**Product**
Motorised desk automaton: a jointed narwhal that swims above a closed box holding the drive.

**Who needs it and why**
- Museum shops and independent design shops want a moving gift for adult customers' desks.
- They order in small batches, return what fails, and expect it repaired.

**Goals**
- Head, body and tail rise and fall one after another, like a wave, each by at least 15 mm.
- 15 to 30 cycles a minute, from a fresh cell down to 1.2 V.
- It reads as a crafted object in natural materials.
- One on/off control on the outside.

**Volume and cost**
- 400 a year.
- Works cost at most €60, with all tooling written off over the first year.

**Size and mass**
- Footprint at most 90 × 65 mm; it stands free on the desk.
- At most 170 mm long and 200 mm high at any moment of its motion.
- At most 150 g with its cell, for cheap parcel post.

**Power**
- 1.5 V from a common household cell; 0.09 W running.
- 15 hours of running on a cell.
- The cell compartment opens only with a tool.

**Use and environment**
- People will hold the moving figure. It must survive that in any position and swim on when let go.
- Not audible as a nuisance in a quiet office: 35 dB(A) at 1 m.
- Indoor air, from winter heating to a damp summer.

**Service**
- Motor, switch and figure can be replaced without cutting or breaking anything.

**Standards**
- CE marking, including radio interference.

---

**What the brief comes down to**

The figure weighs about 6 g, so lifting it is easy. The hard cases are a hand that stops it, a weak cell, and wood that swells. I measure X from the box's left face toward the tail, Y from the box's middle to the rear, and Z up from the desk.

**1. Cranks make the wave**

Three wires carry head, belly and flukes. Cams could lift them, but a cam only pushes: each wire would have to fall under about 2 g, or 0.02 N, and would hang on slight friction. A crank drives both ways. A throw of 9 mm gives an 18 mm stroke.

The throws lag by 60°. At 90°, the angle between the figure's front and rear halves would double, from about 18° to 37°.

The crankshaft is one bent 2 mm stainless wire with throws 15 mm apart. The wires fan out above it, to eyes about 28 mm apart along the body.

**2. The motor lies under the crank**

In line, 24 mm of gearmotor, 45 mm of throws and a clutch would not fit the 72 mm inside the box. So the motor lies 20 mm below the crankshaft, and two stock 40-tooth acetal gears of module 0.5 link them 1:1. The lowest crank block passes just over 1 mm above the motor.

A 3 V, 298:1 gearmotor on 1.5 V turns at about 23 rpm, and at 18 rpm on 1.2 V. That gives the slow swim without a driver. Stock gears and motor also serve the €60: a €5,000 mould would add €12.50 to each of 400 pieces.

**3. A held figure slips a clutch**

- The figure needs at most 3 wires × 0.1 N × 9 mm = 2.7 mNm.
- The clutch slips at about 2 faces × 0.2 × 6.5 N × 3.9 mm = 10 mNm.
- The motor gives about 15 mNm usable, and far more when stalled.

Without the clutch, a stalled motor would bend the wires. With it, a held wire gets 10 / 9 = 1.1 N at mid stroke. Near dead centre the force rises; a pushed wire then bows.

**4. The guide must not fight itself**

The wires are 0.6 mm spring stainless. They ride in a bar whose top stands 37 mm above the lid. Three round holes would fix the figure's length while it bends. Instead, the outer slots run lengthwise and hold the figure sideways; the middle slot runs across and holds it lengthwise. The outer wires flex for the rest.

The crankshaft sits 5 mm forward of the guide, which leaves the rear to the cell. The price is that the figure rocks unevenly, from an estimated 2° forward of upright to 12° rearward.

**5. Four joints share the bend**

Five sections on three wires leave joints that nothing drives. Loose pins would let them flop. Each joint is therefore a polyester strip, 0.175 mm thick, 5 mm wide and free over 2.8 mm. Its stiffness of about 3 mNm per radian spreads the bend. At 18.5° the strain is 0.0875 × 0.323 / 2.8 = 1.0%. Bevelled faces stop each joint.

**6. A 4 mm walnut box with a sliding cover**

Walnut gives the crafted look. Walls of 6 mm in the same outline would add about 25 g and take the 132 g product past 150 g.

A box glued shut on all sides would hide the works. So rear and right panels form one cover that slides off after one screw. Its free edge has 0.5 mm of play.

From winter heating to a damp summer walnut gains about 6 points of moisture. At roughly 0.2% per point, a solid rear panel would grow 72 × 0.2% × 6 = 0.86 mm and jam. A solid front, glued across 72 mm to lid and bottom, whose grain runs lengthwise, might crack. So front and rear are walnut-faced plywood, which moves about a tenth as much, or 0.09 mm.

**7. One AAA cell and one loop**

15 h × 60 mA = 0.9 Ah, which a good alkaline AAA cell gives only if drained well below 1.2 V. An AA would last longer but add about 12 g, two thirds of the 18 g left under the mass limit. The loop is cell, resettable fuse, toggle switch and motor, with 100 nF across the motor. Holder, motor and switch plug into a small board. The six leads keep to the fixed box, clear of gears and crank.

Two hex-socket screws hold the hatch. A finger room of 18 × 13 mm beside the cell lets a fingertip hook it out.

**Making 400 a year**

- Panels, posts, guide bar, hatch: laser-cut walnut, but walnut-faced plywood for front and rear, so joints are plain through-outlines; blind seats, steps and rounded edges are routed.
- Inner plate and cell frame: laser-cut plywood.
- Body sections and flukes: walnut routed from two sides. Fins: routed beech.
- Crank blocks: sawn and routed walnut. Keepers and rail: sawn, drilled beech.
- Crankshaft, lift wires: bent. Tusk: straight spring wire, cut and chamfered; its ball: drilled beech.
- Bushes, collar, clutch hub: turned brass. Clutch spring: coiled.
- Spine strips: laser-cut film. Board: etched FR4.
- Bought: gearmotor, gears, shim, clip, switch, holder, cell, connectors, fuse, capacitor, pins, screws, press-in nuts, pads.

**Assembly, with the bottom off so that the works stay in view**

1. Fit switch, posts and guide bar to the lid; glue on the front panel.
2. Bond the collar to the crankshaft and let it cure. Build crankshaft, clutch, board and rail on the inner plate.
3. Glue and screw this under the lid. Add the left panel with its bush.
4. Pass each wire up through lid and guide, drop its block on the crank, and pin the keeper.
5. Screw on the motor and push on its gear.
6. Glue on the bottom with cell frame and holder; plug in the leads.
7. Glue the ball on the tusk. Join the figure on its strips, set it on the eyes, and push in three pins.
8. Slide on the cover and screw it. Fit pads, cell and hatch.

For service, three pins free the figure. With the cover off, the motor comes out after its gear and two screws. The switch can't drop out of a round hole: its bush would have to sink 8.4 mm, but the crank gear lies 1.5 mm below its body, and the switch's lugs keep that gear from sliding off. So it sits in a slot open to the lid's right edge. Unplugged, and with its nut loosened, it slides out sideways.

**Check against the brief**

- Wave of at least 15 mm: met, about 18 mm at each wire.
- 15 to 30 cycles a minute: met by calculation, 23 fresh and 18 at 1.2 V.
- Crafted look: met, though film edges show at the tail root, plies at the box's tabs and a notch beside the switch.
- One control: met. The 132 g box must be steadied while switching.
- €60: not costed. Stock drive parts and laser-cut panels serve it. Parts, labour and tooling / 400 are still to be added up.
- Footprint: met, 80 × 56 mm of 90 × 65 mm. It stands free: the figure's 6 g act above the box, between its pads.
- Length: met, at most 156 mm of 170 mm with figure and tusk straight, of which the tusk's ball adds 3 mm.
- Height: met, under 200 mm. The head's eye peaks at 43 + 9 + 98 = 150 mm; with the tusk 30° up, the tip stays below 190 mm and the top of its ball below 194 mm.
- 150 g: met on an estimate of 132 g.
- 1.5 V: met, one AAA cell. 0.09 W: not shown; 1.5 V × 60 mA = 0.09 W leaves no margin, and the 60 mA must be measured. 15 hours: to be tested, with little margin; if the cell falls short, the drive must draw less or an AA go in.
- Tool-only cell access: met.
- Held figure: to be tested, above all near dead centre; what a pulled wire, which can't bow, puts on eye and pin must be worked out first. The clutch rests on an assumed friction of 0.2.
- 35 dB(A): to be tested. The gearbox is open and the box may amplify it.
- Indoor air: to be tested. The plywood front and rear move about 0.09 mm, well inside the cover's play of 0.5 mm. The test must watch the inner plate above all: its plywood is glued across 34 mm of the lid's grain, which moves 34 × 0.2% × 6 = 0.41 mm. The cell frame, glued across 33.5 mm of the bottom's grain, holds back as much. If either joint cracks, only its middle may be glued.
- Replaceable motor, switch and figure: met. The switch slides out sideways through its slot in the lid once the cover is off; the price is the notch beside its washer.
- CE and interference: to be tested. RoHS papers are also due, and must name the exemption that the lead in the turned brass needs.

Other weak spots: the crankshaft is glued in for life (to make it repairable, the left panel must be screwed on), and the lid's slots let dust in. A bare 0.9 mm tusk would prick, and could hit the eye of someone who leans over the desk, so a 10 mm beech ball is glued on its tip. If the ball comes off, the tusk can prick again, so this is no toy. The ball's 0.37 g sit 71 mm ahead of the head's wire and turn the head with 0.26 mNm; against a strip's 3 mNm per radian that tips it by at most 0.09 rad, or 5°. Tests must show whether the ball stays on, whether 10 mm is enough to spare an eye, and how far the head really tips.

design.py (build123d, millimetres) builds the pieces and their assembly, and ends with product, the parts list, where each made piece names the folder of its shop programs. Its other words: bodies: what moves as one, the first standing still; joins: how the copies of a body hold; joints: a tree, each at 0 in the pose drawn; holds_by: the pair that keeps a setting, or hand, or load; loops: pins that close a linkage; couples: gears, screws, belts and cables; springs: their two ends; cables: drawn only; order: each copy with the way it comes from, and how far; show: about six seconds of the product at work; along: threaded on before the wire is fixed; flexes: a piece that bends as the hinge; limbs: a latch, tab or flap that bends as part of its piece; yearly: how many are made in a year; spec: the ratings, loads, sizes and flows of such a product; drives: what moves each axis. Part 1 of 2:

FILE: design.py
"""Narwhal desk automaton: a jointed walnut figure that swims on three crank-driven wires."""

import functools
import math

from build123d import *


# Box. X runs from its left face toward the tail, Y from its middle to the rear.
BOX_W, BOX_D, BOX_H, WALL = 80, 56, 68, 4
EDGE_R = 1
LONG_TAB, SIDE_TAB = 20, 16
END_TAB = 10
FIT, GLUE_PLAY = 0.2, 0.05  # play across a glued finger or tenon, and round a glued wire
COVER_PLAY = 0.25  # rear and right panel are one cover that slides off to the rear
COVER_SWELL = 0.5  # at the rear panel's free edge; its plywood moves 0.1 between dry and damp air, where solid walnut would move 0.9
LEAD_IN = 0.3
PAD_D, PAD_H, PAD_INSET = 6, 1, 6
PAD_Y = 24
FLOOR_Z = PAD_H + WALL
MID_Z = PAD_H + BOX_H / 2
TOP_Z = PAD_H + BOX_H
CEILING_Z = TOP_Z - WALL
LID_SLOT_W, LID_SLOT_L, LID_SLOT_PITCH, LID_SLOT_Y = 4, 22, 16, -3

# Guide frame
FRAME_X, FRAME_W, FRAME_D, FRAME_H = 32, 54, 15, 37
POST_TENON_W, POST_SHOULDER, BAR_TENON_W = 9, 1, 7
GUIDE_W = 2  # wide enough for a wire to lean 14 degrees in it
GUIDE_L, GUIDE_PITCH = 10, 37  # lengthwise slots: the outer wires hold the figure sideways
CROSS_SLOT_L = 7  # the middle wire holds it lengthwise only, and swings across with it
GUIDE_Z = TOP_Z + FRAME_H - WALL / 2

# Inner woodwork
PLATE_X, PLATE_T, PLATE_REAR = 59.5, 3, 17  # leads pass behind its rear edge
PLATE_TENON_W, PLATE_TENON_Y = 12, -12
RAIL_X, RAIL_L, RAIL_W, RAIL_H = 50, 48, 14, 14
RAIL_Y = BOX_D / 2 - WALL - RAIL_W / 2
LID_SCREW_X = 59.5  # behind the right post
COVER_SCREW_Z = CEILING_Z - RAIL_H / 2
WOOD_SCREW_L, PILOT_D, PILOT_DEPTH = 14, 1.4, 11  # wood screw 2 x 14
SCREW_HOLE_D, WOOD_HEAD_D, FLAT_HEAD_D = 2.2, 4, 4.5

# Cell and hatch
CELL_D, CELL_L = 10.3, 44.3  # IEC R03 (AAA)
HOLDER_L, HOLDER_W, HOLDER_H, HOLDER_WALL = 51, 13, 12, 1.2
CELL_Y = 13.5
PLUS_H, LUG_L, LUG_T = 0.6, 5, 0.3
CELL_Z = FLOOR_Z + HOLDER_H - HOLDER_WALL - CELL_D / 2
FINGER_L, FINGER_W, FINGER_H = 18, 13, 8  # in front of the cell: a 14 mm fingertip gets past its axis and hooks it out
CELL_FRAME_L, CELL_FRAME_W, CELL_FRAME_T, CELL_FRAME_RIM = 71, 20, 4, 4
HATCH_L, HATCH_W, HATCH_R, HATCH_PLAY = 68, 13, 3, 0.5
HATCH_SCREW_PITCH, HATCH_SCREW_L = 58, 8
INSERT_HOLE, INSERT_L, INSERT_FLANGE_D, INSERT_FLANGE_T = 3.2, 3, 4.8, 0.5

# Crankshaft: three throws, each LAG behind the one before it
CRANK_Y, CRANK_Z, CRANK_D, CRANK_BEND_R = -5, 43, 2, 3  # forward of the guide, to leave the rear to the cell
THROW, THROW_PITCH, LAG = 9, 15, 60  # 18 mm stroke
CRANK_ANGLE = 140  # the head's throw, past top centre
JOG = 6.8  # length of shaft that one offset takes
PIN_L = THROW_PITCH - JOG
CRANK_FROM, CRANK_TO = 2, 71
THROW_X = [FRAME_X + k * THROW_PITCH for k in (-1, 0, 1)]
BUSH_D, BUSH_L, BUSH_BORE, FLANGE_D, FLANGE_T = 4, 2.5, 2.1, 6, 0.5
BUSH_SEAT_D, BUSH_SEAT_DEPTH = 4.05, 2.6
# The inner plate alone locates the crank, between a collar that is bonded on at the last bend and the clutch hub; the left end floats in its bush.
COLLAR_D, COLLAR_BORE, COLLAR_L, FLOAT = 4, 2.1, 1.3, 0.25
COLLAR_X = PLATE_X - FLANGE_T - FLOAT  # its thrust face, which a gauge on the crankshaft's end holds while the bond cures

# Crank blocks: each fills the straight of its throw, so that the two bends locate it. A pinned keeper closes its fork.
BLOCK_T, BLOCK_W, BLOCK_UP, BLOCK_DOWN, BLOCK_SLOT = 9, 7, 7, 4.5, 2.4
KERF_W, KERF_DEPTH = 0.7, 3.8  # takes the wire's bent foot, and so turns its eye the right way
KEEPER_W, KEEPER_H = 2.3, BLOCK_DOWN - BLOCK_SLOT / 2
KEEPER_PIN_D, KEEPER_PIN_L, KEEPER_PIN_Z = 1, 8, -2.8
PIN_GRIP = 0.1  # all brass pins are pushed dry into holes so much smaller, and pull out by their heads
FORK_HOLE = 0.95  # easier, since it lies near the block's end grain: the keeper between the fork's legs holds the pin

# Stock gears, and gearmotor (N20 frame, 298:1; it turns the crank at 23 rpm on a fresh cell, 18 at 1.2 V)
MODULE, TEETH, PRESSURE_ANGLE, BACKLASH = 0.5, 40, 20, 0.08
MOTOR_GEAR_T, GEAR_BOSS_D, GEAR_BOSS_L, GEAR_GRIP = 3, 5.5, 2.5, 0.04  # pushed on until it is flush with the shaft's end
CRANK_GEAR_T, CRANK_GEAR_BORE = 2, 5
MOTOR_Z = CRANK_Z - MODULE * TEETH
MOTOR_W, MOTOR_H, GEARBOX_L, CAN_L = 12, 10, 9.15, 15.1  # N20 gearmotor
BOSS_D, BOSS_L, SHAFT_D, SHAFT_FLAT, SHAFT_L = 4, 1, 3, 2.5, 10  # N20 output, long shaft
MOTOR_SCREW_D, MOTOR_SCREW_L, MOTOR_SCREW_PITCH, MOTOR_SCREW_HOLE = 1.6, 4, 9, 1.8  # N20 face
COUNTERBORE_D, COUNTERBORE_DEPTH = 3.5, 0.6  # the screws reach 1.6 into the gearbox, through all the thread of its face plate
FACE_T = 1  # N20 face plate
TAG_Y, TAG_L, TAG_T = 4.2, 2, 0.3

# Slip clutch: a spring of 6.5 N pinches the crank gear between the hub and a shim. Two dry faces of radius 3.9 slip at 10 N mm.
# The figure asks 3 at most; a held wire gets 1.1 N and springs back, and the motor runs on at 0.1 A.
HUB_D, HUB_L, HUB_BORE, BARREL_D = 10, 4, 2.05, 4.95  # its blind bore stops on the crankshaft's end
HUB_X = PLATE_X + PLATE_T + FLOAT
SET_SCREW_D, SET_SCREW_L = 2, 4
SHIM_D, SHIM_BORE, SHIM_T = 10, 5, 0.5  # DIN 988
SPRING_D, SPRING_WIRE, SPRING_COILS, SPRING_L, SPRING_FREE = 6.8, 0.6, 3, 4.2, 7.8  # 1.8 N/mm
CLIP_D, CLIP_T, GROOVE_D, GROOVE_W, LAND = 9, 0.7, 4, 0.75, 1.2  # DIN 6799 size 4
SPRING_AT = HUB_L + CRANK_GEAR_T + SHIM_T
CLIP_AT = SPRING_AT + SPRING_L
HUB_END = CLIP_AT + CLIP_T + LAND

# Toggle switch (MTS-102, M6 x 0.75 bush)
SWITCH_X, SWITCH_Y, SWITCH_HOLE = 71.6, -9, 6.2
SWITCH_BUSH_D, SWITCH_BUSH_L, SWITCH_BODY_H, SWITCH_LUG_L, SWITCH_LUG_PITCH = 6, 8.4, 10, 4, 4.7
LEVER_PIVOT, LEVER_L, LEVER_THROW = 7, 11.3, 12
WASHER_D, WASHER_T, NUT_AF, NUT_T = 9.5, 0.5, 8, 1.6

# Wiring: holder, motor and switch plug into three keyed sockets (JST PH, 2 poles at 2 mm) on a board that is screwed to the inner plate
BOARD_Y, BOARD_Z, BOARD_W, BOARD_L, BOARD_T, BOARD_R = 15.5, 36, 16, 24, 1.6, 1
BOARD_SCREW_X, BOARD_SCREW_PITCH, BOARD_SCREW_L = -4.5, 16, 5
SOCKET_W, SOCKET_T, SOCKET_H, SOCKET_WALL, SOCKET_FLOOR = 5.9, 4.5, 6, 0.5, 1.5
POLE_PITCH, POLE_OFFSET, POLE_TAIL, POLE_HOLE, PLUG_GRIP, KEY_W = 2, 0.55, 3.4, 0.75, 2, 1
POLE_X, SOCKET_PITCH = 4, 7.5  # on the board; the solder tails lie behind the plate's rear edge
SOCKET_YS = [k * SOCKET_PITCH for k in (-1, 0, 1)]
POLE_YS = [y + side * POLE_PITCH / 2 for y in SOCKET_YS for side in (-1, 1)]
FUSE_X, FUSE_W, FUSE_L, FUSE_T = -0.5, 1.6, 3.2, 0.7  # chip size 1206
NIP = 0.04
LEAD_D, LEAD_Y = 0.9, 21.8  # leads run along the rear wall

# Figure. Lengths run from the nose along the straightened spine.
SKIN = [  # station, width, height
    (0, 2.4, 2.4), (0.6, 4.6, 4.8), (1.6, 6.8, 7.2), (3.2, 8.8, 9.4), (6, 10.8, 11.5), (11, 12.4, 13.2), (17.5, 13.2, 14.2),
    (24, 13.5, 14.5), (31.5, 12.9, 13.7), (38, 11.7, 12.1), (46, 9.6, 9.3), (53, 7.4, 6.6), (61, 5, 3.4),
]
FULLNESS = 2.4  # 2 would be an ellipse
STATIONS = (0, 17.5, 31.5, 46, 60)  # where head, chest, belly, tail stock and flukes begin
PITCHES = (15, 17, 15.5, 13.5, 8)  # nose down, in that order
GAP, BEVELS = 0.6, (3, 6.5, 6.5, 3)  # between the ridges of two sections; slope of their faces at each joint
# Each joint is a strip of polyester film. It has the outline of the two slits' floors and bottoms on both, which sets the gap and squares the sections.
# Only its ends are glued: the wider mouths catch the squeeze-out and leave 2.8 free, for a strain of 0.75% in running and 1% against the bevels.
SLIT_W, SLIT_DEPTH, SLIT_FLAT, SAW_D = 0.4, 2.9, 0.8, 9  # left by a keyseat cutter that runs SLIT_FLAT across
MOUTH_W, MOUTH_DEPTH, MOUTH_FLAT = 1, 1.1, 3  # at the narrow tail root, slit and mouth run out through the flanks
STRIP_T, STRIP_W, STRIP_L = 0.175, 5, 2 * SLIT_DEPTH + GAP
GLUE_KEY_D, GLUE_KEY_PITCH = 0.8, 4.2  # a hole in each end
FLUKE_T, FLUKE_R = 3.5, 1
FLUKE_CORNERS = [(GAP / 2, 2.5, 0), (8.5, 3, 12), (17, 12, 18), (29.5, 15.8, 1.5), (28, 5.5, 8), (22.5, 0, 2.6)]  # x, y, radius
FIN_T, FIN_R, FIN_ROOT, FIN_TENON, FIN_DROOP = 2, 0.9, 6.4, 3, 54
FIN_AT = (9, 5.6, -3.7)  # where it leaves the chest
FIN_CORNERS = [(-FIN_ROOT / 2, -FIN_TENON, 0), (-FIN_ROOT / 2, 8, 10), (10.2, 14.8, 1), (FIN_ROOT / 2, 5, 8), (FIN_ROOT / 2, -FIN_TENON, 0)]
TUSK_D, TUSK_L, TUSK_TIP, TUSK_DROOP = 0.9, 63, 0.2, 6
TUSK_SEAT = 6
TUSK_BALL_D, TUSK_BALL_SEAT = 10, 7  # keeps the tusk's tip out of eyes

# Lift wires, and where they carry the figure: head, belly, flukes
WIRE_D, WIRE_BEND_R = 0.6, 10  # spring temper; the radius strains it 3%, so that the bends stay
EYE_R, EYE_ANGLE = 1.2, 300  # the foot has the same radius
FOOT_Z = BLOCK_UP - KERF_DEPTH + WIRE_D / 2
WIRE_FANS = [[(21, 0), (69, -4.5)], [(72, 0)], [(14, 0), (57, 5.5), (64, 10.5), (71, 15.5)]]  # each bend's height above the crank pin, and the lean below it
EYE_SIDES = (1, 1, -1)  # toward the tail or the head
CARRIED = (0, 2, 4)
PIVOTS = [(10.3, -2.5), (6.6, -3.4), (6.3, -0.4)]  # in their sections
# Each eye nests in a seat round its pin hole, so that the pointed pin finds it.
SEAT_R, SEAT_W = EYE_R + WIRE_D / 2 + 0.05, 1.5
FUNNELS = {0: (-3.5, 3, 3, 4.5), 2: (-2.2, 2.6, 2, 1.5)}  # head and flukes: the mouth's from, to, width and depth, about the pivot
KEEL_W, KEEL_SAW_D = 0.7, 12  # the belly's seat is a saw cut, which holds the figure within 2 degrees of the middle wire
PIVOT_D, PIN_HEAD, PIN_POINT = 1.4, 1.8, 0.9  # a pin's head and point are so many diameters wide and long
PIVOT_PINS = [(5.2, 8), (4.7, 8), (3, 5)]  # spot face on the rear flank, and length
SPOT_FACE_D = 2.8
HEAD_EYE = (-7.3, 98.1)  # x and z from the head's crank pin
FLEX_Z = 75  # above this a wire stays clear of the guide

Z_MIN = (Align.CENTER, Align.CENTER, Align.MIN)
Z_MAX = (Align.CENTER, Align.CENTER, Align.MAX)


def sin(degrees):
    return math.sin(math.radians(degrees))


def cos(degrees):
    return math.cos(math.radians(degrees))


def tan(degrees):
    return math.tan(math.radians(degrees))


# ---------------------------------------------------------------- pose

def crank_pin(k):
    """The middle of throw k, from the crankshaft's axis."""
    angle = CRANK_ANGLE - k * LAG
    return Vector(THROW_X[k], THROW * sin(angle), THROW * cos(angle))


def leaning(k, y, z):
    """Block k on its crank pin, with its wire aimed at y and z."""
    pin = crank_pin(k) + Vector(0, CRANK_Y, CRANK_Z)
    return Pos(pin) * Rot(X=math.degrees(math.atan2(pin.Y - y, z - pin.Z)))


def rod_place(k):
    """The outer wires pass through the guide."""
    return leaning(k, *tuple(pivot_place(k).position)[1:]) if k == 1 else leaning(k, 0, GUIDE_Z)


def seen_from(place, point):
    return (place.inverse() * Pos(point)).position


@functools.cache
def section_places():
    """The five sections: the head hangs on its wire, the figure is swung round until the flukes meet theirs, and it rolls with the middle wire."""
    chain = [Rot(Y=-PITCHES[0]) * Pos(-PIVOTS[0][0], 0, -PIVOTS[0][1])]
    for k in range(1, len(STATIONS)):
        chain.append(chain[-1] * Pos(X=STATIONS[k] - STATIONS[k - 1]) * Rot(Y=PITCHES[k - 1] - PITCHES[k]))
    belly, tail = ((chain[CARRIED[k]] * Pos(PIVOTS[k][0], 0, PIVOTS[k][1])).position for k in (1, 2))
    roll = 0
    for _ in range(4):
        eye = Pos((rod_place(0) * Pos(HEAD_EYE[0], 0, HEAD_EYE[1])).position) * Rot(X=roll)
        start = seen_from(rod_place(2), (eye * Pos(Z=tail.Z)).position).Y
        across = seen_from(rod_place(2), (eye * Pos(0, tail.X, tail.Z)).position).Y
        figure = eye * Rot(Z=math.degrees(math.asin(start / (start - across))))
        roll = leaning(1, *tuple((figure * Pos(belly)).position)[1:]).orientation.X
    return [figure * place for place in chain]


def pivot_place(k):
    return section_places()[CARRIED[k]] * Pos(PIVOTS[k][0], 0, PIVOTS[k][1])


def eye_centre(k):
    """The middle of pivot pin k, from its crank pin. Each wire is flat, in its block's x and z."""
    x, _, z = seen_from(rod_place(k), pivot_place(k).position)
    return Vector(x, 0, z)


def eye_axis(k):
    """The eye curls right-handed about this."""
    return Vector(0, EYE_SIDES[k], 0)


def wire_corners(k):
    """Centre line of wire k, from its toe, which is flush with the block's side, to the start of its eye."""
    corners = [Vector(BLOCK_T / 2, 0, FOOT_Z), Vector(0, 0, FOOT_Z)]
    for height, lean in WIRE_FANS[k]:
        corners.append(corners[-1] + Vector(tan(lean), 0, 1) * (height - corners[-1].Z))
    reach = eye_centre(k) - corners[-1]
    aside = math.degrees(math.asin(EYE_R / reach.length))
    return [*corners, corners[-1] + reach.rotate(Axis((0, 0, 0), eye_axis(k)), -aside) * cos(aside)]


def wire_radii(k):
    return [EYE_R, *(WIRE_BEND_R for _ in WIRE_FANS[k])]


def crank_corners():
    """Centre line of the crankshaft, as the corners that its bends round off."""
    slope = math.atan2(THROW, JOG)
    for _ in range(20):
        tangent = CRANK_BEND_R * math.tan(slope / 2)
        slope = math.atan2(THROW, JOG - 2 * tangent)
    half = Vector(PIN_L / 2 + tangent, 0, 0)
    outer = THROW_PITCH - half.X
    pins = [crank_pin(k) + half * way for k in range(3) for way in (-1, 1)]
    return [Vector(CRANK_FROM, 0, 0), Vector(THROW_X[0] - outer, 0, 0), *pins, Vector(THROW_X[2] + outer, 0, 0), Vector(CRANK_TO, 0, 0)]


def fin_plane(side):
    """The middle plane of a fin in the chest: x toward the tail, y out along the fin. side: -1 near, 1 far."""
    x, y, z = FIN_AT
    out = Vector(0, side * cos(FIN_DROOP), -sin(FIN_DROOP))
    return Plane((x, side * y, z), x_dir=(1, 0, 0), z_dir=Vector(1, 0, 0).cross(out))


# ---------------------------------------------------------------- box: each panel lies flat, outer face up

def eased_board(length, width, corners=False):
    """A wall-thick board whose outer edges are rounded."""
    with BuildPart() as board:
        Box(length, width, WALL, align=Z_MIN)
        edges = board.edges().group_by(Axis.Z)[-1]
        fillet(edges + board.edges().filter_by(Axis.Z) if corners else edges, EDGE_R)
    return board.part


def front_panel_outline():
    with BuildSketch() as outline:
        Rectangle(BOX_W - 2 * WALL, BOX_H - 2 * WALL)
        Rectangle(LONG_TAB, BOX_H)
        Rectangle(BOX_W, SIDE_TAB)
    return outline.sketch


def make_front_panel():
    with BuildPart() as panel:
        add(eased_board(BOX_W, BOX_H))
        extrude(front_panel_outline(), WALL, mode=Mode.INTERSECT)
    return panel.part


def rear_panel_outline():
    """Like the front, with play on all edges but the one at -x, which is glued to the right panel."""
    slack = 2 * COVER_PLAY - FIT
    with BuildSketch() as outline:
        with Locations((-COVER_SWELL / 2, 0)):
            Rectangle(BOX_W - 2 * WALL - COVER_SWELL, BOX_H - 2 * WALL - 2 * COVER_PLAY)
        Rectangle(LONG_TAB - slack, BOX_H)
        Rectangle(BOX_W / 2, SIDE_TAB, align=(Align.MAX, Align.CENTER))
        Rectangle(BOX_W / 2, SIDE_TAB - slack, align=(Align.MIN, Align.CENTER))
    return outline.sketch


def make_rear_panel():
    with BuildPart() as panel:
        add(eased_board(BOX_W, BOX_H))
        extrude(rear_panel_outline(), WALL, mode=Mode.INTERSECT)
        with Locations((0, COVER_SCREW_Z - MID_Z, WALL)):
            CounterSinkHole(SCREW_HOLE_D / 2, WOOD_HEAD_D / 2, counter_sink_angle=90)
    return panel.part


def right_panel_outline():
    """It slides between lid and bottom, onto the front panel's tab at -x."""
    with BuildSketch() as outline:
        Rectangle(BOX_D, BOX_H - 2 * WALL - 2 * COVER_PLAY)
        for side, play in ((-1, 2 * COVER_PLAY), (1, FIT)):
            with Locations((side * BOX_D / 2, 0)):
                Rectangle(2 * WALL, SIDE_TAB + play, mode=Mode.SUBTRACT)
    return outline.sketch


def make_right_panel():
    with BuildPart() as panel:
        add(eased_board(BOX_D, BOX_H))
        extrude(right_panel_outline(), WALL, mode=Mode.INTERSECT)
    return panel.part


def left_panel_outline():
    with BuildSketch() as outline:
        Rectangle(BOX_D, BOX_H - 2 * WALL)
        Rectangle(END_TAB, BOX_H)
        with GridLocations(BOX_D, 0, 2, 1):
            Rectangle(2 * WALL, SIDE_TAB + FIT, mode=Mode.SUBTRACT)
    return outline.sketch


def make_left_panel():
    with BuildPart() as panel:
        add(eased_board(BOX_D, BOX_H))
        extrude(left_panel_outline(), WALL, mode=Mode.INTERSECT)
        with Locations((-CRANK_Y, CRANK_Z - MID_Z, 0)):  # blind seat of the crankshaft's bush
            Cylinder(BUSH_SEAT_D / 2, BUSH_SEAT_DEPTH, align=Z_MIN, mode=Mode.SUBTRACT)
    return panel.part


def deck_outline():
    """What lid and bottom share: notches for the tabs of the front, rear and left wall."""
    with BuildSketch() as outline:
        RectangleRounded(BOX_W, BOX_D, EDGE_R)
        with GridLocations(0, BOX_D, 1, 2):
            Rectangle(LONG_TAB + FIT, 2 * WALL, mode=Mode.SUBTRACT)
        with Locations((-BOX_W / 2, 0)):
            Rectangle(2 * WALL, END_TAB + FIT, mode=Mode.SUBTRACT)
    return outline.sketch


def lid_outline():
    with BuildSketch() as outline:
        add(deck_outline())
        with Locations((FRAME_X - BOX_W / 2, LID_SLOT_Y)), GridLocations(LID_SLOT_PITCH, 0, 3, 1):
            Rectangle(LID_SLOT_W, LID_SLOT_L, mode=Mode.SUBTRACT)
        with Locations((FRAME_X - BOX_W / 2, 0)), GridLocations(FRAME_W - WALL - POST_SHOULDER, 0, 2, 1):
            Rectangle(WALL - POST_SHOULDER, POST_TENON_W + FIT, mode=Mode.SUBTRACT)
        with Locations((BOX_W / 2, SWITCH_Y)):  # open to the right edge, so that the switch slides out sideways
            SlotCenterToCenter(2 * (BOX_W - SWITCH_X), SWITCH_HOLE, mode=Mode.SUBTRACT)
    return outline.sketch


def make_lid():
    with BuildPart() as lid:
        add(eased_board(BOX_W, BOX_D, corners=True))
        extrude(lid_outline(), WALL, mode=Mode.INTERSECT)
        with Locations((LID_SCREW_X - BOX_W / 2, RAIL_Y, WALL)):
            CounterSinkHole(SCREW_HOLE_D / 2, WOOD_HEAD_D / 2, counter_sink_angle=90)
    return lid.part


def hatch_outline(play=0):
    """Seen from beneath; its lobe covers the finger room."""
    with BuildSketch() as outline:
        RectangleRounded(HATCH_L + play, HATCH_W + play, HATCH_R)
        with Locations((0, HATCH_W / 2)):
            RectangleRounded(FINGER_L + play, 2 * FINGER_W + play, HATCH_R)
    return outline.sketch


def bottom_outline():
    """Seen from beneath, so that its y is the box's -y."""
    with BuildSketch() as outline:
        add(deck_outline())
        with Locations((0, -CELL_Y)):
            add(hatch_outline(HATCH_PLAY), mode=Mode.SUBTRACT)
        with Locations((PLATE_X + PLATE_T / 2 - BOX_W / 2, -PLATE_TENON_Y)):
            Rectangle(PLATE_T + FIT, PLATE_TENON_W + FIT, mode=Mode.SUBTRACT)
    return outline.sketch


def make_bottom():
    with BuildPart() as bottom:
        add(eased_board(BOX_W, BOX_D, corners=True))
        extrude(bottom_outline(), WALL, mode=Mode.INTERSECT)
    return bottom.part


def make_hatch():
    with BuildPart() as hatch:
        extrude(hatch_outline(), WALL)
        with Locations((0, 0, WALL)), GridLocations(HATCH_SCREW_PITCH, 0, 2, 1):
            CounterSinkHole(SCREW_HOLE_D / 2, FLAT_HEAD_D / 2, counter_sink_angle=90)
    return hatch.part


def cell_frame_outline():
    with BuildSketch() as outline:
        Rectangle(CELL_FRAME_L, CELL_FRAME_W)
        Rectangle(FINGER_L + 2 * CELL_FRAME_RIM, HOLDER_W / 2 + FINGER_W + CELL_FRAME_RIM, align=(Align.CENTER, Align.MAX))
        with Locations((0, -FINGER_W / 2)):
            Rectangle(FINGER_L, HOLDER_W + FINGER_W, mode=Mode.SUBTRACT)
        Rectangle(HOLDER_L + FIT, HOLDER_W + FIT, mode=Mode.SUBTRACT)
    return outline.sketch


def make_cell_frame():
    """Holds the cell holder over the hatch, and takes the hatch's screws."""
    with BuildPart() as frame:
        extrude(cell_frame_outline(), CELL_FRAME_T)
        with GridLocations(HATCH_SCREW_PITCH, 0, 2, 1):
            Hole(INSERT_HOLE / 2)
    return frame.part


def inner_plate_outline():
    """In the box's y and z."""
    with BuildSketch() as outline:
        with Locations((PLATE_REAR, MID_Z)):
            Rectangle(BOX_D / 2 - WALL + PLATE_REAR, BOX_H - 2 * WALL, align=(Align.MAX, Align.CENTER))
        with Locations((PLATE_TENON_Y, FLOOR_Z)):
            Rectangle(PLATE_TENON_W, 2 * WALL)
        with Locations((CELL_Y - CELL_FRAME_W / 2 - 2 * FIT, FLOOR_Z + HOLDER_H + 2 * FIT)):
            Rectangle(BOX_D, BOX_H, align=(Align.MIN, Align.MAX), mode=Mode.SUBTRACT)
        with Locations((RAIL_Y, CEILING_Z)):
            Rectangle(RAIL_W, 2 * RAIL_H, mode=Mode.SUBTRACT)
    return outline.sketch


def make_inner_plate():
    with BuildPart() as plate:
        extrude(inner_plate_outline(), PLATE_T)
        with Locations((CRANK_Y, CRANK_Z), (CRANK_Y, MOTOR_Z)):
            Hole(BUSH_SEAT_D / 2)  # for the bush, and for the N20's 4 mm boss
        chamfer(plate.edges().filter_by(GeomType.CIRCLE).group_by(Axis.Z)[0], LEAD_IN)
        with Locations((CRANK_Y, MOTOR_Z, PLATE_T)), GridLocations(MOTOR_SCREW_PITCH, 0, 2, 1):
            CounterBoreHole(MOTOR_SCREW_HOLE / 2, COUNTERBORE_D / 2, COUNTERBORE_DEPTH)
        with Locations((BOARD_Y + BOARD_SCREW_X, BOARD_Z)), GridLocations(0, BOARD_SCREW_PITCH, 1, 2):
            Hole(INSERT_HOLE / 2)
    return plate.part


def make_rail():
    """Ties the top of the inner plate to the lid, and takes the cover's screw."""
    with BuildPart() as rail:
        Box(RAIL_L, RAIL_W, RAIL_H, align=Z_MAX)
        with Locations((LID_SCREW_X - RAIL_X, 0, 0), Plane((BOX_W / 2 - RAIL_X, RAIL_W / 2, COVER_SCREW_Z - CEILING_Z), z_dir=(0, 1, 0))):
            Hole(PILOT_D / 2, PILOT_DEPTH)
    return rail.part


def post_outline():
    """From the lid's top upward: a tenon below, a fork for the guide bar above."""
    with BuildSketch() as outline:
        Rectangle(FRAME_D, FRAME_H, align=(Align.CENTER, Align.MIN))
        Rectangle(POST_TENON_W, WALL, align=(Align.CENTER, Align.MAX))
        with Locations((0, FRAME_H)):
            Rectangle(BAR_TENON_W + FIT, 2 * WALL, mode=Mode.SUBTRACT)
    return outline.sketch


def make_post():
    with BuildPart() as post:
        extrude(post_outline(), WALL)
        with Locations((0, -WALL / 2, WALL)):
            Box(FRAME_D, WALL, POST_SHOULDER, align=Z_MAX, mode=Mode.SUBTRACT)
    return post.part


def guide_bar_outline():
    with BuildSketch() as outline:
        Rectangle(FRAME_W - 2 * WALL, FRAME_D)
        Rectangle(FRAME_W, BAR_TENON_W)
    return outline.sketch


def make_guide_bar():
    with BuildPart() as bar:
        extrude(guide_bar_outline(), WALL)
        with BuildSketch():
            SlotOverall(CROSS_SLOT_L, GUIDE_W, rotation=90)
            with GridLocations(GUIDE_PITCH, 0, 2, 1):
                SlotOverall(GUIDE_L, GUIDE_W)
        extrude(amount=WALL, mode=Mode.SUBTRACT)
    return bar.part


# ---------------------------------------------------------------- mechanism

def make_crankshaft():
    with BuildPart() as shaft:
        with BuildLine() as path:
            FilletPolyline(*crank_corners(), radius=CRANK_BEND_R)
        with BuildSketch(Plane.YZ.offset(CRANK_FROM)):
            Circle(CRANK_D / 2)
        sweep(path=path.wire())
        ends = shaft.faces().filter_by(Plane.YZ)
        chamfer(ends.edges(), LEAD_IN)
    return shaft.part


def make_bush():
    with BuildPart() as bush:
        Cylinder(BUSH_D / 2, BUSH_L, align=Z_MIN)
        chamfer(bush.edges().sort_by(Axis.Z)[-1], LEAD_IN)
        Cylinder(FLANGE_D / 2, FLANGE_T, align=Z_MAX)
        Hole(BUSH_BORE / 2)
        chamfer(bush.edges().filter_by(GeomType.CIRCLE).group_by(SortBy.RADIUS)[0], LEAD_IN)
    return bush.part


def make_collar():
    with BuildPart() as collar:
        Cylinder(COLLAR_D / 2, COLLAR_L, align=Z_MIN)
        Hole(COLLAR_BORE / 2)
    return collar.part


def make_clutch_hub():
    with BuildPart() as hub:
        Cylinder(BARREL_D / 2, HUB_END, align=Z_MIN)
        chamfer(hub.edges().sort_by(Axis.Z)[-1], LEAD_IN)
        Cylinder(HUB_D / 2, HUB_L, align=Z_MIN)
        with BuildSketch(Plane.XY.offset(CLIP_AT + CLIP_T)):
            Circle(HUB_D / 2)
            Circle(GROOVE_D / 2, mode=Mode.SUBTRACT)
        extrude(amount=-GROOVE_W, mode=Mode.SUBTRACT)
        with Locations(Plane.YX):
            CounterSinkHole(HUB_BORE / 2, HUB_BORE / 2 + LEAD_IN, CRANK_TO - HUB_X, 90)
        with Locations(Plane((HUB_D / 2, 0, HUB_L / 2), z_dir=(1, 0, 0))):
            Hole(SET_SCREW_D / 2, HUB_D / 2)
    return hub.part


def make_clutch_spring():
    with BuildPart() as spring:
        Cylinder(SPRING_D / 2, SPRING_L, align=Z_MIN)
        Hole(SPRING_D / 2 - SPRING_WIRE)
    return spring.part


def crank_block_outline():
    """About the crank pin, in the box's y and z: the fork straddles the pin, and the kerf takes the wire."""
    with BuildSketch() as outline:
        with Locations((0, -BLOCK_DOWN)):
            Rectangle(BLOCK_W, BLOCK_DOWN + BLOCK_UP, align=(Align.CENTER, Align.MIN))
            SlotCenterToCenter(2 * BLOCK_DOWN, BLOCK_SLOT, rotation=90, mode=Mode.SUBTRACT)
        chamfer(outline.vertices().group_by(Axis.Y)[0].sort_by(Axis.X)[1:3], LEAD_IN)
        with Locations((0, BLOCK_UP)):
            Rectangle(KERF_W, 2 * KERF_DEPTH, mode=Mode.SUBTRACT)
    return outline.sketch


def make_crank_block():
    with BuildPart() as block:
        extrude(Plane.YZ * crank_block_outline(), BLOCK_T / 2, both=True)
        with Locations(Plane((0, BLOCK_W / 2, KEEPER_PIN_Z), z_dir=(0, 1, 0))):
            Hole(FORK_HOLE / 2)
    return block.part


def make_keeper():
    with BuildPart() as keeper:
        Box(BLOCK_T, KEEPER_W, KEEPER_H, align=Z_MIN)
        with Locations(Plane((0, KEEPER_W / 2, BLOCK_DOWN + KEEPER_PIN_Z), z_dir=(0, 1, 0))):
            Hole((KEEPER_PIN_D - PIN_GRIP) / 2)
    return keeper.part


def lift_wire(k):
    corners = wire_corners(k)
    centre = eye_centre(k)
    middle, tip = (centre + (corners[-1] - centre).rotate(Axis((0, 0, 0), eye_axis(k)), EYE_ANGLE * part) for part in (0.5, 1))
    with BuildPart() as wire:
        with BuildLine() as path:
            FilletPolyline(*corners, radius=wire_radii(k))
            ThreePointArc(corners[-1], middle, tip)
        with BuildSketch(Plane(corners[0], z_dir=(1, 0, 0))):
            Circle(WIRE_D / 2)
        sweep(path=path.wire())
    return wire.part


def make_head_wire():
    return lift_wire(0)


def make_middle_wire():
    return lift_wire(1)


def make_tail_wire():
    return lift_wire(2)


def board_outline():
    with BuildSketch() as outline:
        RectangleRounded(BOARD_W, BOARD_L, BOARD_R)
    return outline.sketch


def make_board():
    """Its x and y are the box's y and z."""
    with BuildPart() as board:
        extrude(board_outline(), BOARD_T)
        with Locations((BOARD_SCREW_X, 0)), GridLocations(0, BOARD_SCREW_PITCH, 1, 2):
            Hole(SCREW_HOLE_D / 2)
        with Locations([(POLE_X, y) for y in POLE_YS]):
            Hole(POLE_HOLE / 2)
    return board.part


# ---------------------------------------------------------------- figure: each section from its front joint, x toward the tail

@functools.cache
def skin():
    """The body from nose to tail root, before it is cut into sections."""
    unit = [(math.copysign(abs(sin(a)) ** (2 / FULLNESS), sin(a)), math.copysign(abs(cos(a)) ** (2 / FULLNESS), cos(a))) for a in range(0, 360, 30)]
    with BuildPart() as body:
        for station, width, height in SKIN:
            with BuildSketch(Plane.YZ.offset(station)):
                with BuildLine():
                    Spline([(y * width / 2, z * height / 2) for y, z in unit], periodic=True)
                make_face()
        loft()
    return body.part


def section_ends(k):
    """The ridges at which section k ends, as (x, way into the wood, bevel)."""
    front = [(GAP / 2, 1, BEVELS[k - 1])] if k else []
    rear = [(STATIONS[k + 1] - STATIONS[k] - GAP / 2, -1, BEVELS[k])] if k < len(BEVELS) else []
    return front + rear


def saw_cut(depth, flat):
    """What a keyseat cutter takes from a ridge at x = 0, toward +x."""
    with BuildSketch() as outline, Locations((depth - SAW_D / 2, 0)):
        SlotCenterToCenter(flat, SAW_D, rotation=90)
    return outline.sketch


def funnel_outline(wire, part):
    """The pocket of head or flukes, at that part of the way from its seat to its mouth."""
    start, end, width = (a + (b - a) * part for a, b in zip((-SEAT_R, SEAT_R, SEAT_W), FUNNELS[wire]))
    with BuildSketch() as outline, Locations((PIVOTS[wire][0] + (start + end) / 2, 0)):
        RectangleRounded(end - start, width, SEAT_W / 2 - 0.01)
    return outline.sketch


def keel_centre():
    """The axis of the saw that cuts the belly's seat, in x and z."""
    return PIVOTS[1][0], PIVOTS[1][1] + SEAT_R - KEEL_SAW_D / 2


def section(k, blank):
    """Section k of the blank, with bevelled faces, a slit for each spine strip and, if a wire carries it, the seat for the eye."""
    reach = 100
    with BuildPart() as piece:
        add(blank)
        for x, way, bevel in section_ends(k):
            with BuildSketch(Plane.XZ):
                with BuildLine():
                    lean = x + way * 10 * tan(bevel)
                    Polyline((x, 0), (lean, 10), (x - way * reach, 10), (x - way * reach, -10), (lean, -10), close=True)
                make_face()
            extrude(amount=reach, both=True, mode=Mode.SUBTRACT)
            ridge = Plane((x, 0, 0), x_dir=(way, 0, 0), z_dir=(0, 0, 1))
            extrude(ridge * saw_cut(SLIT_DEPTH, SLIT_FLAT), SLIT_W / 2, both=True, mode=Mode.SUBTRACT)
            extrude(ridge * saw_cut(MOUTH_DEPTH, MOUTH_FLAT), MOUTH_W / 2, both=True, mode=Mode.SUBTRACT)
        if k in CARRIED:
            wire = CARRIED.index(k)
            x, z = PIVOTS[wire]
            if wire in FUNNELS:
                seat = Pos(Z=z) * funnel_outline(wire, 0)
                extrude(seat, SEAT_R, mode=Mode.SUBTRACT)
                loft([seat, Pos(Z=z - FUNNELS[wire][3]) * funnel_outline(wire, 1)], ruled=True, mode=Mode.SUBTRACT)
            else:
                with BuildSketch(Plane.XZ), Locations(keel_centre()):
                    Circle(KEEL_SAW_D / 2)
                extrude(amount=KEEL_W / 2, both=True, mode=Mode.SUBTRACT)
            flank, length = PIVOT_PINS[wire]
            with Locations(Plane((x, flank, z), z_dir=(0, 1, 0))):
                Cylinder((PIVOT_D - PIN_GRIP) / 2, length, align=Z_MAX, mode=Mode.SUBTRACT)
                Cylinder(SPOT_FACE_D / 2, reach, align=Z_MIN, mode=Mode.SUBTRACT)
    return piece.part


def body_section(k):
    return section(k, Pos(X=-STATIONS[k]) * skin())


def make_head():
    with BuildPart() as head:
        add(body_section(0))
        with Locations(Rot(Y=90 - TUSK_DROOP)):
            Cylinder((TUSK_D + GLUE_PLAY) / 2, 2 * TUSK_SEAT, mode=Mode.SUBTRACT)
    return head.part


def mortise_floor(side):
    fin = fin_plane(side)
    return Plane(fin.from_local_coords((0, -FIN_TENON, 0)), x_dir=fin.x_dir, z_dir=fin.y_dir)


def mortise_outline():
    with BuildSketch() as outline:
        RectangleRounded(FIN_ROOT + FIT / 2, FIN_T + FIT / 2, FIN_R)
    return outline.sketch


def make_chest():
    with BuildPart() as chest:
        add(body_section(1))
        for side in (-1, 1):
            extrude(mortise_floor(side) * mortise_outline(), 3 * FIN_TENON, mode=Mode.SUBTRACT)
    return chest.part


def make_belly():
    return body_section(2)


def make_tail_stock():
    return body_section(3)


def rounded_polygon(corners):
    with BuildSketch() as outline:
        Polygon([(x, y) for x, y, _ in corners], align=None)
        for x, y, radius in corners:
            if radius:
                fillet(outline.vertices().sort_by_distance((x, y, 0))[0], radius)
    return outline.sketch


def flukes_outline():
    return rounded_polygon([(x, -y, radius) for x, y, radius in FLUKE_CORNERS] + FLUKE_CORNERS[-2::-1])


def make_flukes():
    with BuildPart() as blank:
        extrude(flukes_outline(), FLUKE_T / 2, both=True)
        fillet([edge for edge in blank.edges().filter_by(Plane.XY) if edge.center().X > 1], FLUKE_R)
    return section(4, blank.part)


def fin_outline():
    return rounded_polygon(FIN_CORNERS[::-1])


def make_fin():
    with BuildPart() as fin:
        extrude(fin_outline(), FIN_T / 2, both=True)
        fillet([edge for edge in fin.edges().filter_by(Plane.XY) if edge.center().Y > 0.1 - FIN_TENON], FIN_R)
    return fin.part


def make_tusk():
    with BuildPart() as tusk:
        with Locations((0, 0, -TUSK_SEAT)):
            Cylinder(TUSK_D / 2, TUSK_SEAT + TUSK_L, align=Z_MIN)
        chamfer(tusk.edges().filter_by(GeomType.CIRCLE), TUSK_TIP)
    return tusk.part


def make_tusk_ball():
    """Its centre is the origin, and its hole opens toward -z."""
    with BuildPart() as ball:
        Sphere(TUSK_BALL_D / 2)
        with Locations((0, 0, -TUSK_BALL_D / 2)):
            Cylinder((TUSK_D + GLUE_PLAY) / 2, 2 * TUSK_BALL_SEAT, mode=Mode.SUBTRACT)
    return ball.part


def spine_strip_outline():
    with BuildSketch() as outline:
        Rectangle(2 * STRIP_L, STRIP_W)
        for turn in (0, 180):
            add(Rot(Z=turn) * Pos(X=GAP / 2) * saw_cut(SLIT_DEPTH, SLIT_FLAT), mode=Mode.INTERSECT)
        with GridLocations(GLUE_KEY_PITCH, 0, 2, 1):
            Circle(GLUE_KEY_D / 2, mode=Mode.SUBTRACT)
    return outline.sketch


def make_spine_strip():
    with BuildPart() as strip:
        extrude(spine_strip_outline(), STRIP_T / 2, both=True)
    return strip.part


# ---------------------------------------------------------------- bought parts

def brass_pin(d, length):
    """An escutcheon pin: the underside of its head is z = 0."""
    with BuildPart() as pin:
        Cylinder(PIN_HEAD * d / 2, d / 2, align=Z_MIN)
        fillet(pin.edges().sort_by(Axis.Z)[-1], 0.4 * d)
        Cylinder(d / 2, length - PIN_POINT * d, align=Z_MAX)
        with Locations((0, 0, -length)):
            Cone(0.1, d / 2, PIN_POINT * d, align=Z_MIN)
    return pin.part


def make_body_pin():
    return brass_pin(PIVOT_D, PIVOT_PINS[0][1])


def make_tail_pin():
    return brass_pin(PIVOT_D, PIVOT_PINS[2][1])


def make_keeper_pin():
    return brass_pin(KEEPER_PIN_D, KEEPER_PIN_L)


def gear_outline():
    """Involute teeth, one of them on +x."""
    pitch = MODULE * TEETH / 2
    base, root, tip = pitch * cos(PRESSURE_ANGLE), pitch - 1.25 * MODULE, pitch + MODULE

    def involute(radius):
        roll = math.acos(base / radius)
        return math.degrees(math.tan(roll) - roll)

    def at(radius, angle):
        return (radius * cos(angle), radius * sin(angle))

    half = 90 / TEETH - math.degrees(BACKLASH / 2 / pitch) + involute(pitch)
    flank = [(radius, half - involute(radius)) for radius in (base, pitch, tip)]
    with BuildSketch() as outline:
        with BuildLine():
            for tooth in range(TEETH):
                angle = tooth * 360 / TEETH
                for way in (-1, 1):
                    Line(at(root, angle + way * half), at(base, angle + way * half))
                    ThreePointArc(*(at(radius, angle + way * turn) for radius, turn in flank))
                Line(at(tip, angle - flank[-1][1]), at(tip, angle + flank[-1][1]))
                Line(at(root, angle + half), at(root, angle + 360 / TEETH - half))
        make_face()
    return outline.sketch


def make_crank_gear():
    with BuildPart() as wheel:
        extrude(gear_outline(), CRANK_GEAR_T)
        Hole(CRANK_GEAR_BORE / 2)
    return wheel.part


def make_motor_gear():
    """Its outer face is z = 0, and the flat of its bore faces +x."""
    with BuildPart() as wheel:
        extrude(gear_outline(), -MOTOR_GEAR_T)
        Cylinder(GEAR_BOSS_D / 2, MOTOR_GEAR_T + GEAR_BOSS_L, align=Z_MAX)
        with BuildSketch():
            Circle((SHAFT_D - GEAR_GRIP) / 2)
            with Locations((SHAFT_FLAT - (SHAFT_D + GEAR_GRIP) / 2, 0)):
                Rectangle(SHAFT_D, SHAFT_D, align=(Align.MIN, Align.CENTER), mode=Mode.SUBTRACT)
        extrude(amount=-MOTOR_GEAR_T - GEAR_BOSS_L, mode=Mode.SUBTRACT)
        chamfer(wheel.faces().sort_by(Axis.Z)[0].inner_wires()[0].edges(), LEAD_IN)
    return wheel.part


def make_shim():
    with BuildPart() as shim:
        Cylinder(SHIM_D / 2, SHIM_T, align=Z_MIN)
        Hole(SHIM_BORE / 2)
    return shim.part


def make_clip():
    """It opens toward +x."""
    with BuildPart() as clip:
        Cylinder(CLIP_D / 2, CLIP_T, align=Z_MIN)
        Hole(GROOVE_D / 2)
        Box(CLIP_D, 3.34, CLIP_T, align=(Align.MIN, Align.CENTER, Align.MIN), mode=Mode.SUBTRACT)
    return clip.part


def make_gearbox():
    """Open spur gearbox; the output face is z = 0."""
    with BuildPart() as gearbox:
        for top in (0, FACE_T - GEARBOX_L):
            with BuildSketch(Plane.XY.offset(top)):
                RectangleRounded(MOTOR_W, MOTOR_H, 1)
            extrude(amount=-FACE_T)
        with BuildSketch(Plane.XY.offset(-5)), Locations((0, 2.5)):
            RectangleRounded(MOTOR_W, 5, 1)
        extrude(amount=-0.8)
        with Locations((3.7, 2.8), (-3.7, -2.8)):
            Cylinder(1.4, GEARBOX_L, align=Z_MAX)
        for x, y, top, radius in ((0, 0, -1.6, 2.9), (2.8, -2, -3.2, 2.6), (-3, 2, -3.2, 2.6), (1.6, -1.8, -6.4, 3)):
            with Locations((x, y, top)):
                Cylinder(radius, 1, align=Z_MAX)
            with Locations((x, y)):
                Cylinder(0.9, GEARBOX_L, align=Z_MAX)
        Cylinder(BOSS_D / 2, 2 * BOSS_L)
        with Locations((0, 0, BOSS_L)):
            Hole(SHAFT_D / 2 + 0.02, 2 * BOSS_L - 0.2)
        with GridLocations(MOTOR_SCREW_PITCH, 0, 2, 1):
            Hole(MOTOR_SCREW_D / 2, 2 * FACE_T)
    return gearbox.part


def make_motor():
    with BuildPart() as motor:
        with BuildSketch(Plane.XY.offset(-GEARBOX_L)):
            Circle(MOTOR_W / 2)
            Rectangle(MOTOR_W, MOTOR_H, mode=Mode.INTERSECT)
        extrude(amount=-CAN_L)
        with Locations((0, 0, -GEARBOX_L - CAN_L)):
            Cylinder(2.5, 1.2, align=Z_MAX)
            with GridLocations(2 * TAG_Y, 0, 2, 1):
                Box(TAG_T, 1.5, TAG_L, align=Z_MAX)
    return motor.part


def make_motor_shaft():
    """Its flat faces +x."""
    with BuildPart() as shaft:
        with Locations((0, 0, 0.25 - BOSS_L)):
            Cylinder(SHAFT_D / 2, SHAFT_L + BOSS_L - 0.25, align=Z_MIN)
        with Locations((SHAFT_FLAT - SHAFT_D / 2, 0, 2)):
            Box(SHAFT_D, SHAFT_D, SHAFT_L, align=(Align.MIN, Align.CENTER, Align.MIN), mode=Mode.SUBTRACT)
    return shaft.part


def make_capacitor():
    """Disc capacitor; its legs end on the inner faces of the motor's tags."""
    leg = TAG_Y - TAG_T / 2 - 0.25
    with BuildPart() as capacitor:
        with Locations((0, 0, -4.5)):
            Cylinder(2.2, 2, rotation=(90, 0, 0))
        fillet(capacitor.edges().filter_by(GeomType.CIRCLE), 0.8)
        for way in (-1, 1):
            with BuildLine() as path:
                FilletPolyline((way * leg, 0, 0), (way * leg, 0, -4.5), (way, 0, -4.5), radius=1)
            with BuildSketch(), Locations((way * leg, 0)):
                Circle(0.25)
            sweep(path=path.wire())
    return capacitor.part


def make_switch():
    """Its shoulder, which bears on the lid's underside, is z = 0. The right panel keeps its body from turning and from leaving the lid's slot."""
    with BuildPart() as switch:
        Box(7.9, 13, SWITCH_BODY_H, align=Z_MAX)
        Cylinder(SWITCH_BUSH_D / 2, SWITCH_BUSH_L, align=Z_MIN)
        chamfer(switch.edges().sort_by(Axis.Z)[-1], 0.5)
        with Locations((0, 0, LEVER_PIVOT)):
            Sphere(1.85, mode=Mode.SUBTRACT)
        with Locations((0, 0, SWITCH_BUSH_L)):
            Hole(1.65, 1)
        with Locations((0, 0, -SWITCH_BODY_H)), GridLocations(0, SWITCH_LUG_PITCH, 1, 3):
            Box(2, 0.8, SWITCH_LUG_L, align=Z_MAX)
    return switch.part


def make_switch_lever():
    with BuildPart() as lever:
        Sphere(1.8)
        Cone(1.05, 1.45, LEVER_L, align=Z_MIN)
        fillet(lever.edges().sort_by(Axis.Z)[-1], 1.1)
    return lever.part


def make_switch_washer():
    with BuildPart() as washer:
        Cylinder(WASHER_D / 2, WASHER_T, align=Z_MIN)
        Hole(SWITCH_HOLE / 2)
    return washer.part


def make_switch_nut():
    with BuildPart() as nut:
        with BuildSketch():
            RegularPolygon(NUT_AF / 2, 6, major_radius=False)
        extrude(amount=NUT_T)
        Cone(NUT_AF / 2 + 1.7 * NUT_T, NUT_AF / 2, NUT_T, align=Z_MIN, mode=Mode.INTERSECT)
        Hole(SWITCH_BUSH_D / 2)
    return nut.part


def make_cell_holder():
    """A tray that opens downward."""
    with BuildPart() as holder:
        Box(HOLDER_L, HOLDER_W, HOLDER_H, align=Z_MIN)
        Box(HOLDER_L - 2 * HOLDER_WALL, HOLDER_W - 2 * HOLDER_WALL, HOLDER_H - HOLDER_WALL, align=Z_MIN, mode=Mode.SUBTRACT)
        Box(FINGER_L, HOLDER_W, FINGER_H, align=Z_MIN, mode=Mode.SUBTRACT)
        with Locations((0, 0, CELL_Z - FLOOR_Z)):
            Cylinder(1, HOLDER_L, rotation=(0, 90, 0), mode=Mode.SUBTRACT)
    return holder.part


def contact(height, foot_d, tip_d):
    """A contact that is riveted through the holder's end wall (z = 0 is its inner face), with a solder lug outside."""
    with BuildPart() as piece:
        Cone(foot_d / 2, tip_d / 2, height, align=Z_MIN)
        Cylinder(1, HOLDER_WALL, align=Z_MAX)
        with Locations((0, LUG_L, -HOLDER_WALL)):
            Box(2.4, LUG_L + 1, LUG_T, align=(Align.CENTER, Align.MAX, Align.MAX))
    return piece.part


def make_plus_contact():
    return contact(PLUS_H, 5, 4)


def make_minus_contact():
    return contact(HOLDER_L - 2 * HOLDER_WALL - CELL_L - PLUS_H, 7, 4)


def make_socket():
    """It stands on z = 0 and opens toward +z."""
    with BuildPart() as socket:
        Box(SOCKET_T, SOCKET_W, SOCKET_H, align=Z_MIN)
        with Locations((0, 0, SOCKET_FLOOR)):
            Box(SOCKET_T - 2 * SOCKET_WALL, SOCKET_W - 2 * SOCKET_WALL, SOCKET_H, align=Z_MIN, mode=Mode.SUBTRACT)
            Box(SOCKET_T, KEY_W + 0.1, SOCKET_H, align=(Align.MIN, Align.CENTER, Align.MIN), mode=Mode.SUBTRACT)
        with Locations((-POLE_OFFSET, 0)), GridLocations(0, POLE_PITCH, 1, 2):
            Box(0.5, 0.5, POLE_TAIL, align=Z_MAX)
    return socket.part


def make_plug():
    """Its shoulder is z = 0."""
    depth = SOCKET_H - SOCKET_FLOOR
    with BuildPart() as plug:
        Box(SOCKET_T - 2 * SOCKET_WALL, SOCKET_W - 2 * SOCKET_WALL + NIP, depth, align=Z_MAX)
        chamfer(plug.edges().group_by(Axis.Z)[0], LEAD_IN)
        Box(SOCKET_T / 2, KEY_W, depth - 1, align=(Align.MIN, Align.CENTER, Align.MAX))
        Box(SOCKET_T - 0.2, SOCKET_W, PLUG_GRIP, align=Z_MIN)
    return plug.part


def make_cell():
    with BuildPart() as cell:
        Cylinder(CELL_D / 2, CELL_L - 1.2, align=Z_MIN)
        chamfer(cell.edges().filter_by(GeomType.CIRCLE), 0.4)
        Cylinder(1.85, CELL_L, align=Z_MIN)
    return cell.part


def pan_screw(d, length, head_d, head_h):
    with BuildPart() as screw:
        Cylinder(head_d / 2, head_h, align=Z_MIN)
        fillet(screw.edges().sort_by(Axis.Z)[-1], 0.55 * head_h)
        Cylinder(d / 2, length, align=Z_MAX)
        with Locations((0, 0, head_h)), PolarLocations(0, 2, angular_range=180):
            Box(d, 0.35, 0.7, align=Z_MAX, mode=Mode.SUBTRACT)
    return screw.part


def make_motor_screw():
    return pan_screw(MOTOR_SCREW_D, MOTOR_SCREW_L, 3.2, 1.3)


def make_board_screw():
    return pan_screw(2, BOARD_SCREW_L, 4, 1.6)


def make_set_screw():
    with BuildPart() as screw:
        Cylinder(SET_SCREW_D / 2, SET_SCREW_L, align=Z_MAX)
        chamfer(screw.edges().sort_by(Axis.Z)[0], 0.24)
        with BuildSketch():
            RegularPolygon(0.45, 6, major_radius=False)
        extrude(amount=-1.2, mode=Mode.SUBTRACT)
    return screw.part

def make_hatch_screw():
    with BuildPart() as screw:
        Cone(1, FLAT_HEAD_D / 2, FLAT_HEAD_D / 2 - 1, align=Z_MAX)
        Cylinder(1, HATCH_SCREW_L, align=Z_MAX)
        with BuildSketch():
            RegularPolygon(0.65, 6, major_radius=False)
        extrude(amount=-0.9, mode=Mode.SUBTRACT)
    return screw.part


def make_wood_screw():
    with BuildPart() as screw:
        with BuildSketch(Plane.XZ):
            Polygon((0, 0), (0, -WOOD_SCREW_L), (0.1, -WOOD_SCREW_L), (1, 2.4 - WOOD_SCREW_L), (1, -1), (WOOD_HEAD_D / 2, 0), align=None)
        revolve(axis=Axis.Z)
        with PolarLocations(0, 2, angular_range=180):
            Box(2, 0.4, 0.8, align=Z_MAX, mode=Mode.SUBTRACT)
    return screw.part


def make_insert():
    """Its flange lies on z = 0, on the far side from the screw."""
    with BuildPart() as insert:
        Cylinder((INSERT_HOLE + NIP) / 2, INSERT_L, align=Z_MAX)
        chamfer(insert.edges().sort_by(Axis.Z)[0], LEAD_IN)
        Cylinder(INSERT_FLANGE_D / 2, INSERT_FLANGE_T, align=Z_MIN)
        Hole(1)
    return insert.part


def make_fuse():
    with BuildPart() as fuse:
        Box(FUSE_W, FUSE_L, FUSE_T, align=Z_MIN)
    return fuse.part


def make_pad():
    with BuildPart() as pad:
        Cone(PAD_D / 2 - 0.5, PAD_D / 2, PAD_H, align=Z_MAX)
    return pad.part


# ---------------------------------------------------------------- places

def facing(origin, out, x_dir):
    return Plane(origin, x_dir=x_dir, z_dir=out).location


def on_axis(x, y, z, way=1):
    """A piece whose z runs along the box's x; with way = 1 its x and y are the box's y and z."""
    return facing((x, y, z), (way, 0, 0), (0, way, 0))


def strip_place(k):
    """The spine strip in front of section k, halfway between the angles of its two sections."""
    return section_places()[k] * Rot(Y=(PITCHES[k] - PITCHES[k - 1]) / 2)


def pin_place(k):
    return pivot_place(k) * Pos(Y=PIVOT_PINS[k][0]) * Rot(X=-90)


def point(place, x=0, y=0, z=0):
    return list((place * Pos(x, y, z)).position)


def way(place, x=0, y=0, z=0):
    return list((place * Pos(x, y, z)).position - place.position)


RODS = [rod_place(k) for k in range(3)]
SECTIONS = section_places()
MOTOR_AT = on_axis(PLATE_X, CRANK_Y, MOTOR_Z)
HUB_AT = on_axis(HUB_X, CRANK_Y, CRANK_Z)
BOARD_AT = on_axis(PLATE_X + PLATE_T, BOARD_Y, BOARD_Z)
BOARD_SCREWS = [BOARD_AT * Pos(BOARD_SCREW_X, side * BOARD_SCREW_PITCH / 2) for side in (-1, 1)]
SWITCH_AT = Pos(SWITCH_X, SWITCH_Y, CEILING_Z)
LEVER_AT = SWITCH_AT * Pos(Z=LEVER_PIVOT) * Rot(X=LEVER_THROW)
TUSK_AT = SECTIONS[0] * Rot(Y=-90 - TUSK_DROOP)
HOLDER_ENDS = [BOX_W / 2 + side * (HOLDER_L / 2 - HOLDER_WALL) for side in (-1, 1)]
SOCKETS = [BOARD_AT * Pos(POLE_X + POLE_OFFSET, y, BOARD_T) for y in SOCKET_YS]
HATCH_SCREW_XS = [BOX_W / 2 + side * HATCH_SCREW_PITCH / 2 for side in (-1, 1)]

# Where the leads end
LUG_X, LUG_Z = [BOX_W / 2 + side * (HOLDER_L + LUG_T) / 2 for side in (-1, 1)], CELL_Z + LUG_L
TAG_X = PLATE_X - GEARBOX_L - CAN_L - TAG_L / 2
SWITCH_LUG_Z = CEILING_Z - SWITCH_BODY_H - SWITCH_LUG_L + 1
PLUG_X, PLUG_Y, POLE_Z = PLATE_X + PLATE_T + BOARD_T + SOCKET_H + PLUG_GRIP, BOARD_Y + POLE_X, [BOARD_Z + y for y in POLE_YS]
TURN_X = PLUG_X + 3 * LEAD_D

if __name__ == "__main__":
    wood_screw, post, bush, socket, plug = make_wood_screw(), make_post(), make_bush(), make_socket(), make_plug()
    crank_block, keeper, keeper_pin, fin, spine_strip, body_pin = make_crank_block(), make_keeper(), make_keeper_pin(), make_fin(), make_spine_strip(), make_body_pin()
    motor_screw, board_screw, hatch_screw, insert, pad = make_motor_screw(), make_board_screw(), make_hatch_screw(), make_insert(), make_pad()
    assembly = Compound(children=[
        facing((BOX_W / 2, 0, FLOOR_Z), (0, 0, -1), (1, 0, 0)) * make_bottom(),  # Bottom-1
        facing((BOX_W / 2, WALL - BOX_D / 2, MID_Z), (0, -1, 0), (1, 0, 0)) * make_front_panel(),  # Front panel-1
        facing((BOX_W / 2, BOX_D / 2 - WALL, MID_Z), (0, 1, 0), (-1, 0, 0)) * make_rear_panel(),  # Rear panel-1
        on_axis(WALL, 0, MID_Z, -1) * make_left_panel(),  # Left panel-1
        on_axis(BOX_W - WALL, 0, MID_Z) * make_right_panel(),  # Right panel-1
        Pos(BOX_W / 2, 0, CEILING_Z) * make_lid(),  # Lid-1
        *[on_axis(FRAME_X + side * (FRAME_W / 2 - WALL), 0, TOP_Z, side) * post for side in (-1, 1)],  # Post
        Pos(FRAME_X, 0, GUIDE_Z - WALL / 2) * make_guide_bar(),  # Guide bar-1
        on_axis(PLATE_X, 0, 0) * make_inner_plate(),  # Inner plate-1
        Pos(RAIL_X, RAIL_Y, CEILING_Z) * make_rail(),  # Rail-1
        Pos(LID_SCREW_X, RAIL_Y, TOP_Z) * wood_screw,  # Wood screw-1
        Pos(BOX_W / 2, BOX_D / 2, COVER_SCREW_Z) * Rot(X=-90) * wood_screw,  # Wood screw-2
        Pos(BOX_W / 2, CELL_Y, FLOOR_Z) * make_cell_frame(),  # Cell frame-1
        facing((BOX_W / 2, CELL_Y, FLOOR_Z), (0, 0, -1), (1, 0, 0)) * make_hatch(),  # Hatch-1
        *[Pos(x, CELL_Y, FLOOR_Z + CELL_FRAME_T) * insert for x in HATCH_SCREW_XS],  # Insert
        *[Pos(x, CELL_Y, PAD_H) * Rot(X=180) * hatch_screw for x in HATCH_SCREW_XS],  # Hatch screw
        *[Pos(x, y, PAD_H) * pad for x in (PAD_INSET, BOX_W - PAD_INSET) for y in (-PAD_Y, PAD_Y)],  # Pad
        Pos(BOX_W / 2, CELL_Y, FLOOR_Z) * make_cell_holder(),  # Cell holder-1
        on_axis(HOLDER_ENDS[0], CELL_Y, CELL_Z) * make_minus_contact(),  # Minus contact-1
        on_axis(HOLDER_ENDS[1], CELL_Y, CELL_Z, -1) * make_plus_contact(),  # Plus contact-1
        on_axis(HOLDER_ENDS[1] - PLUS_H - CELL_L, CELL_Y, CELL_Z) * make_cell(),  # Cell-1
        BOARD_AT * make_board(),  # Board-1
        *[place * Pos(Z=-PLATE_T) * Rot(X=180) * insert for place in BOARD_SCREWS],  # Insert
        *[place * Pos(Z=BOARD_T) * board_screw for place in BOARD_SCREWS],  # Board screw
        BOARD_AT * Pos(FUSE_X, 0, BOARD_T) * make_fuse(),  # Fuse-1
        *[place * socket for place in SOCKETS],  # Socket
        *[place * Pos(Z=SOCKET_H) * plug for place in SOCKETS],  # Plug
        SWITCH_AT * make_switch(),  # Switch-1
        LEVER_AT * make_switch_lever(),  # Switch lever-1
        SWITCH_AT * Pos(Z=WALL) * make_switch_washer(),  # Switch washer-1
        SWITCH_AT * Pos(Z=WALL + WASHER_T) * make_switch_nut(),  # Switch nut-1
        MOTOR_AT * make_gearbox(),  # Gearbox-1
        MOTOR_AT * make_motor(),  # Motor-1
        MOTOR_AT * Rot(Z=180 / TEETH) * make_motor_shaft(),  # Motor shaft-1
        MOTOR_AT * Pos(Z=-GEARBOX_L - CAN_L - 0.5) * make_capacitor(),  # Capacitor-1
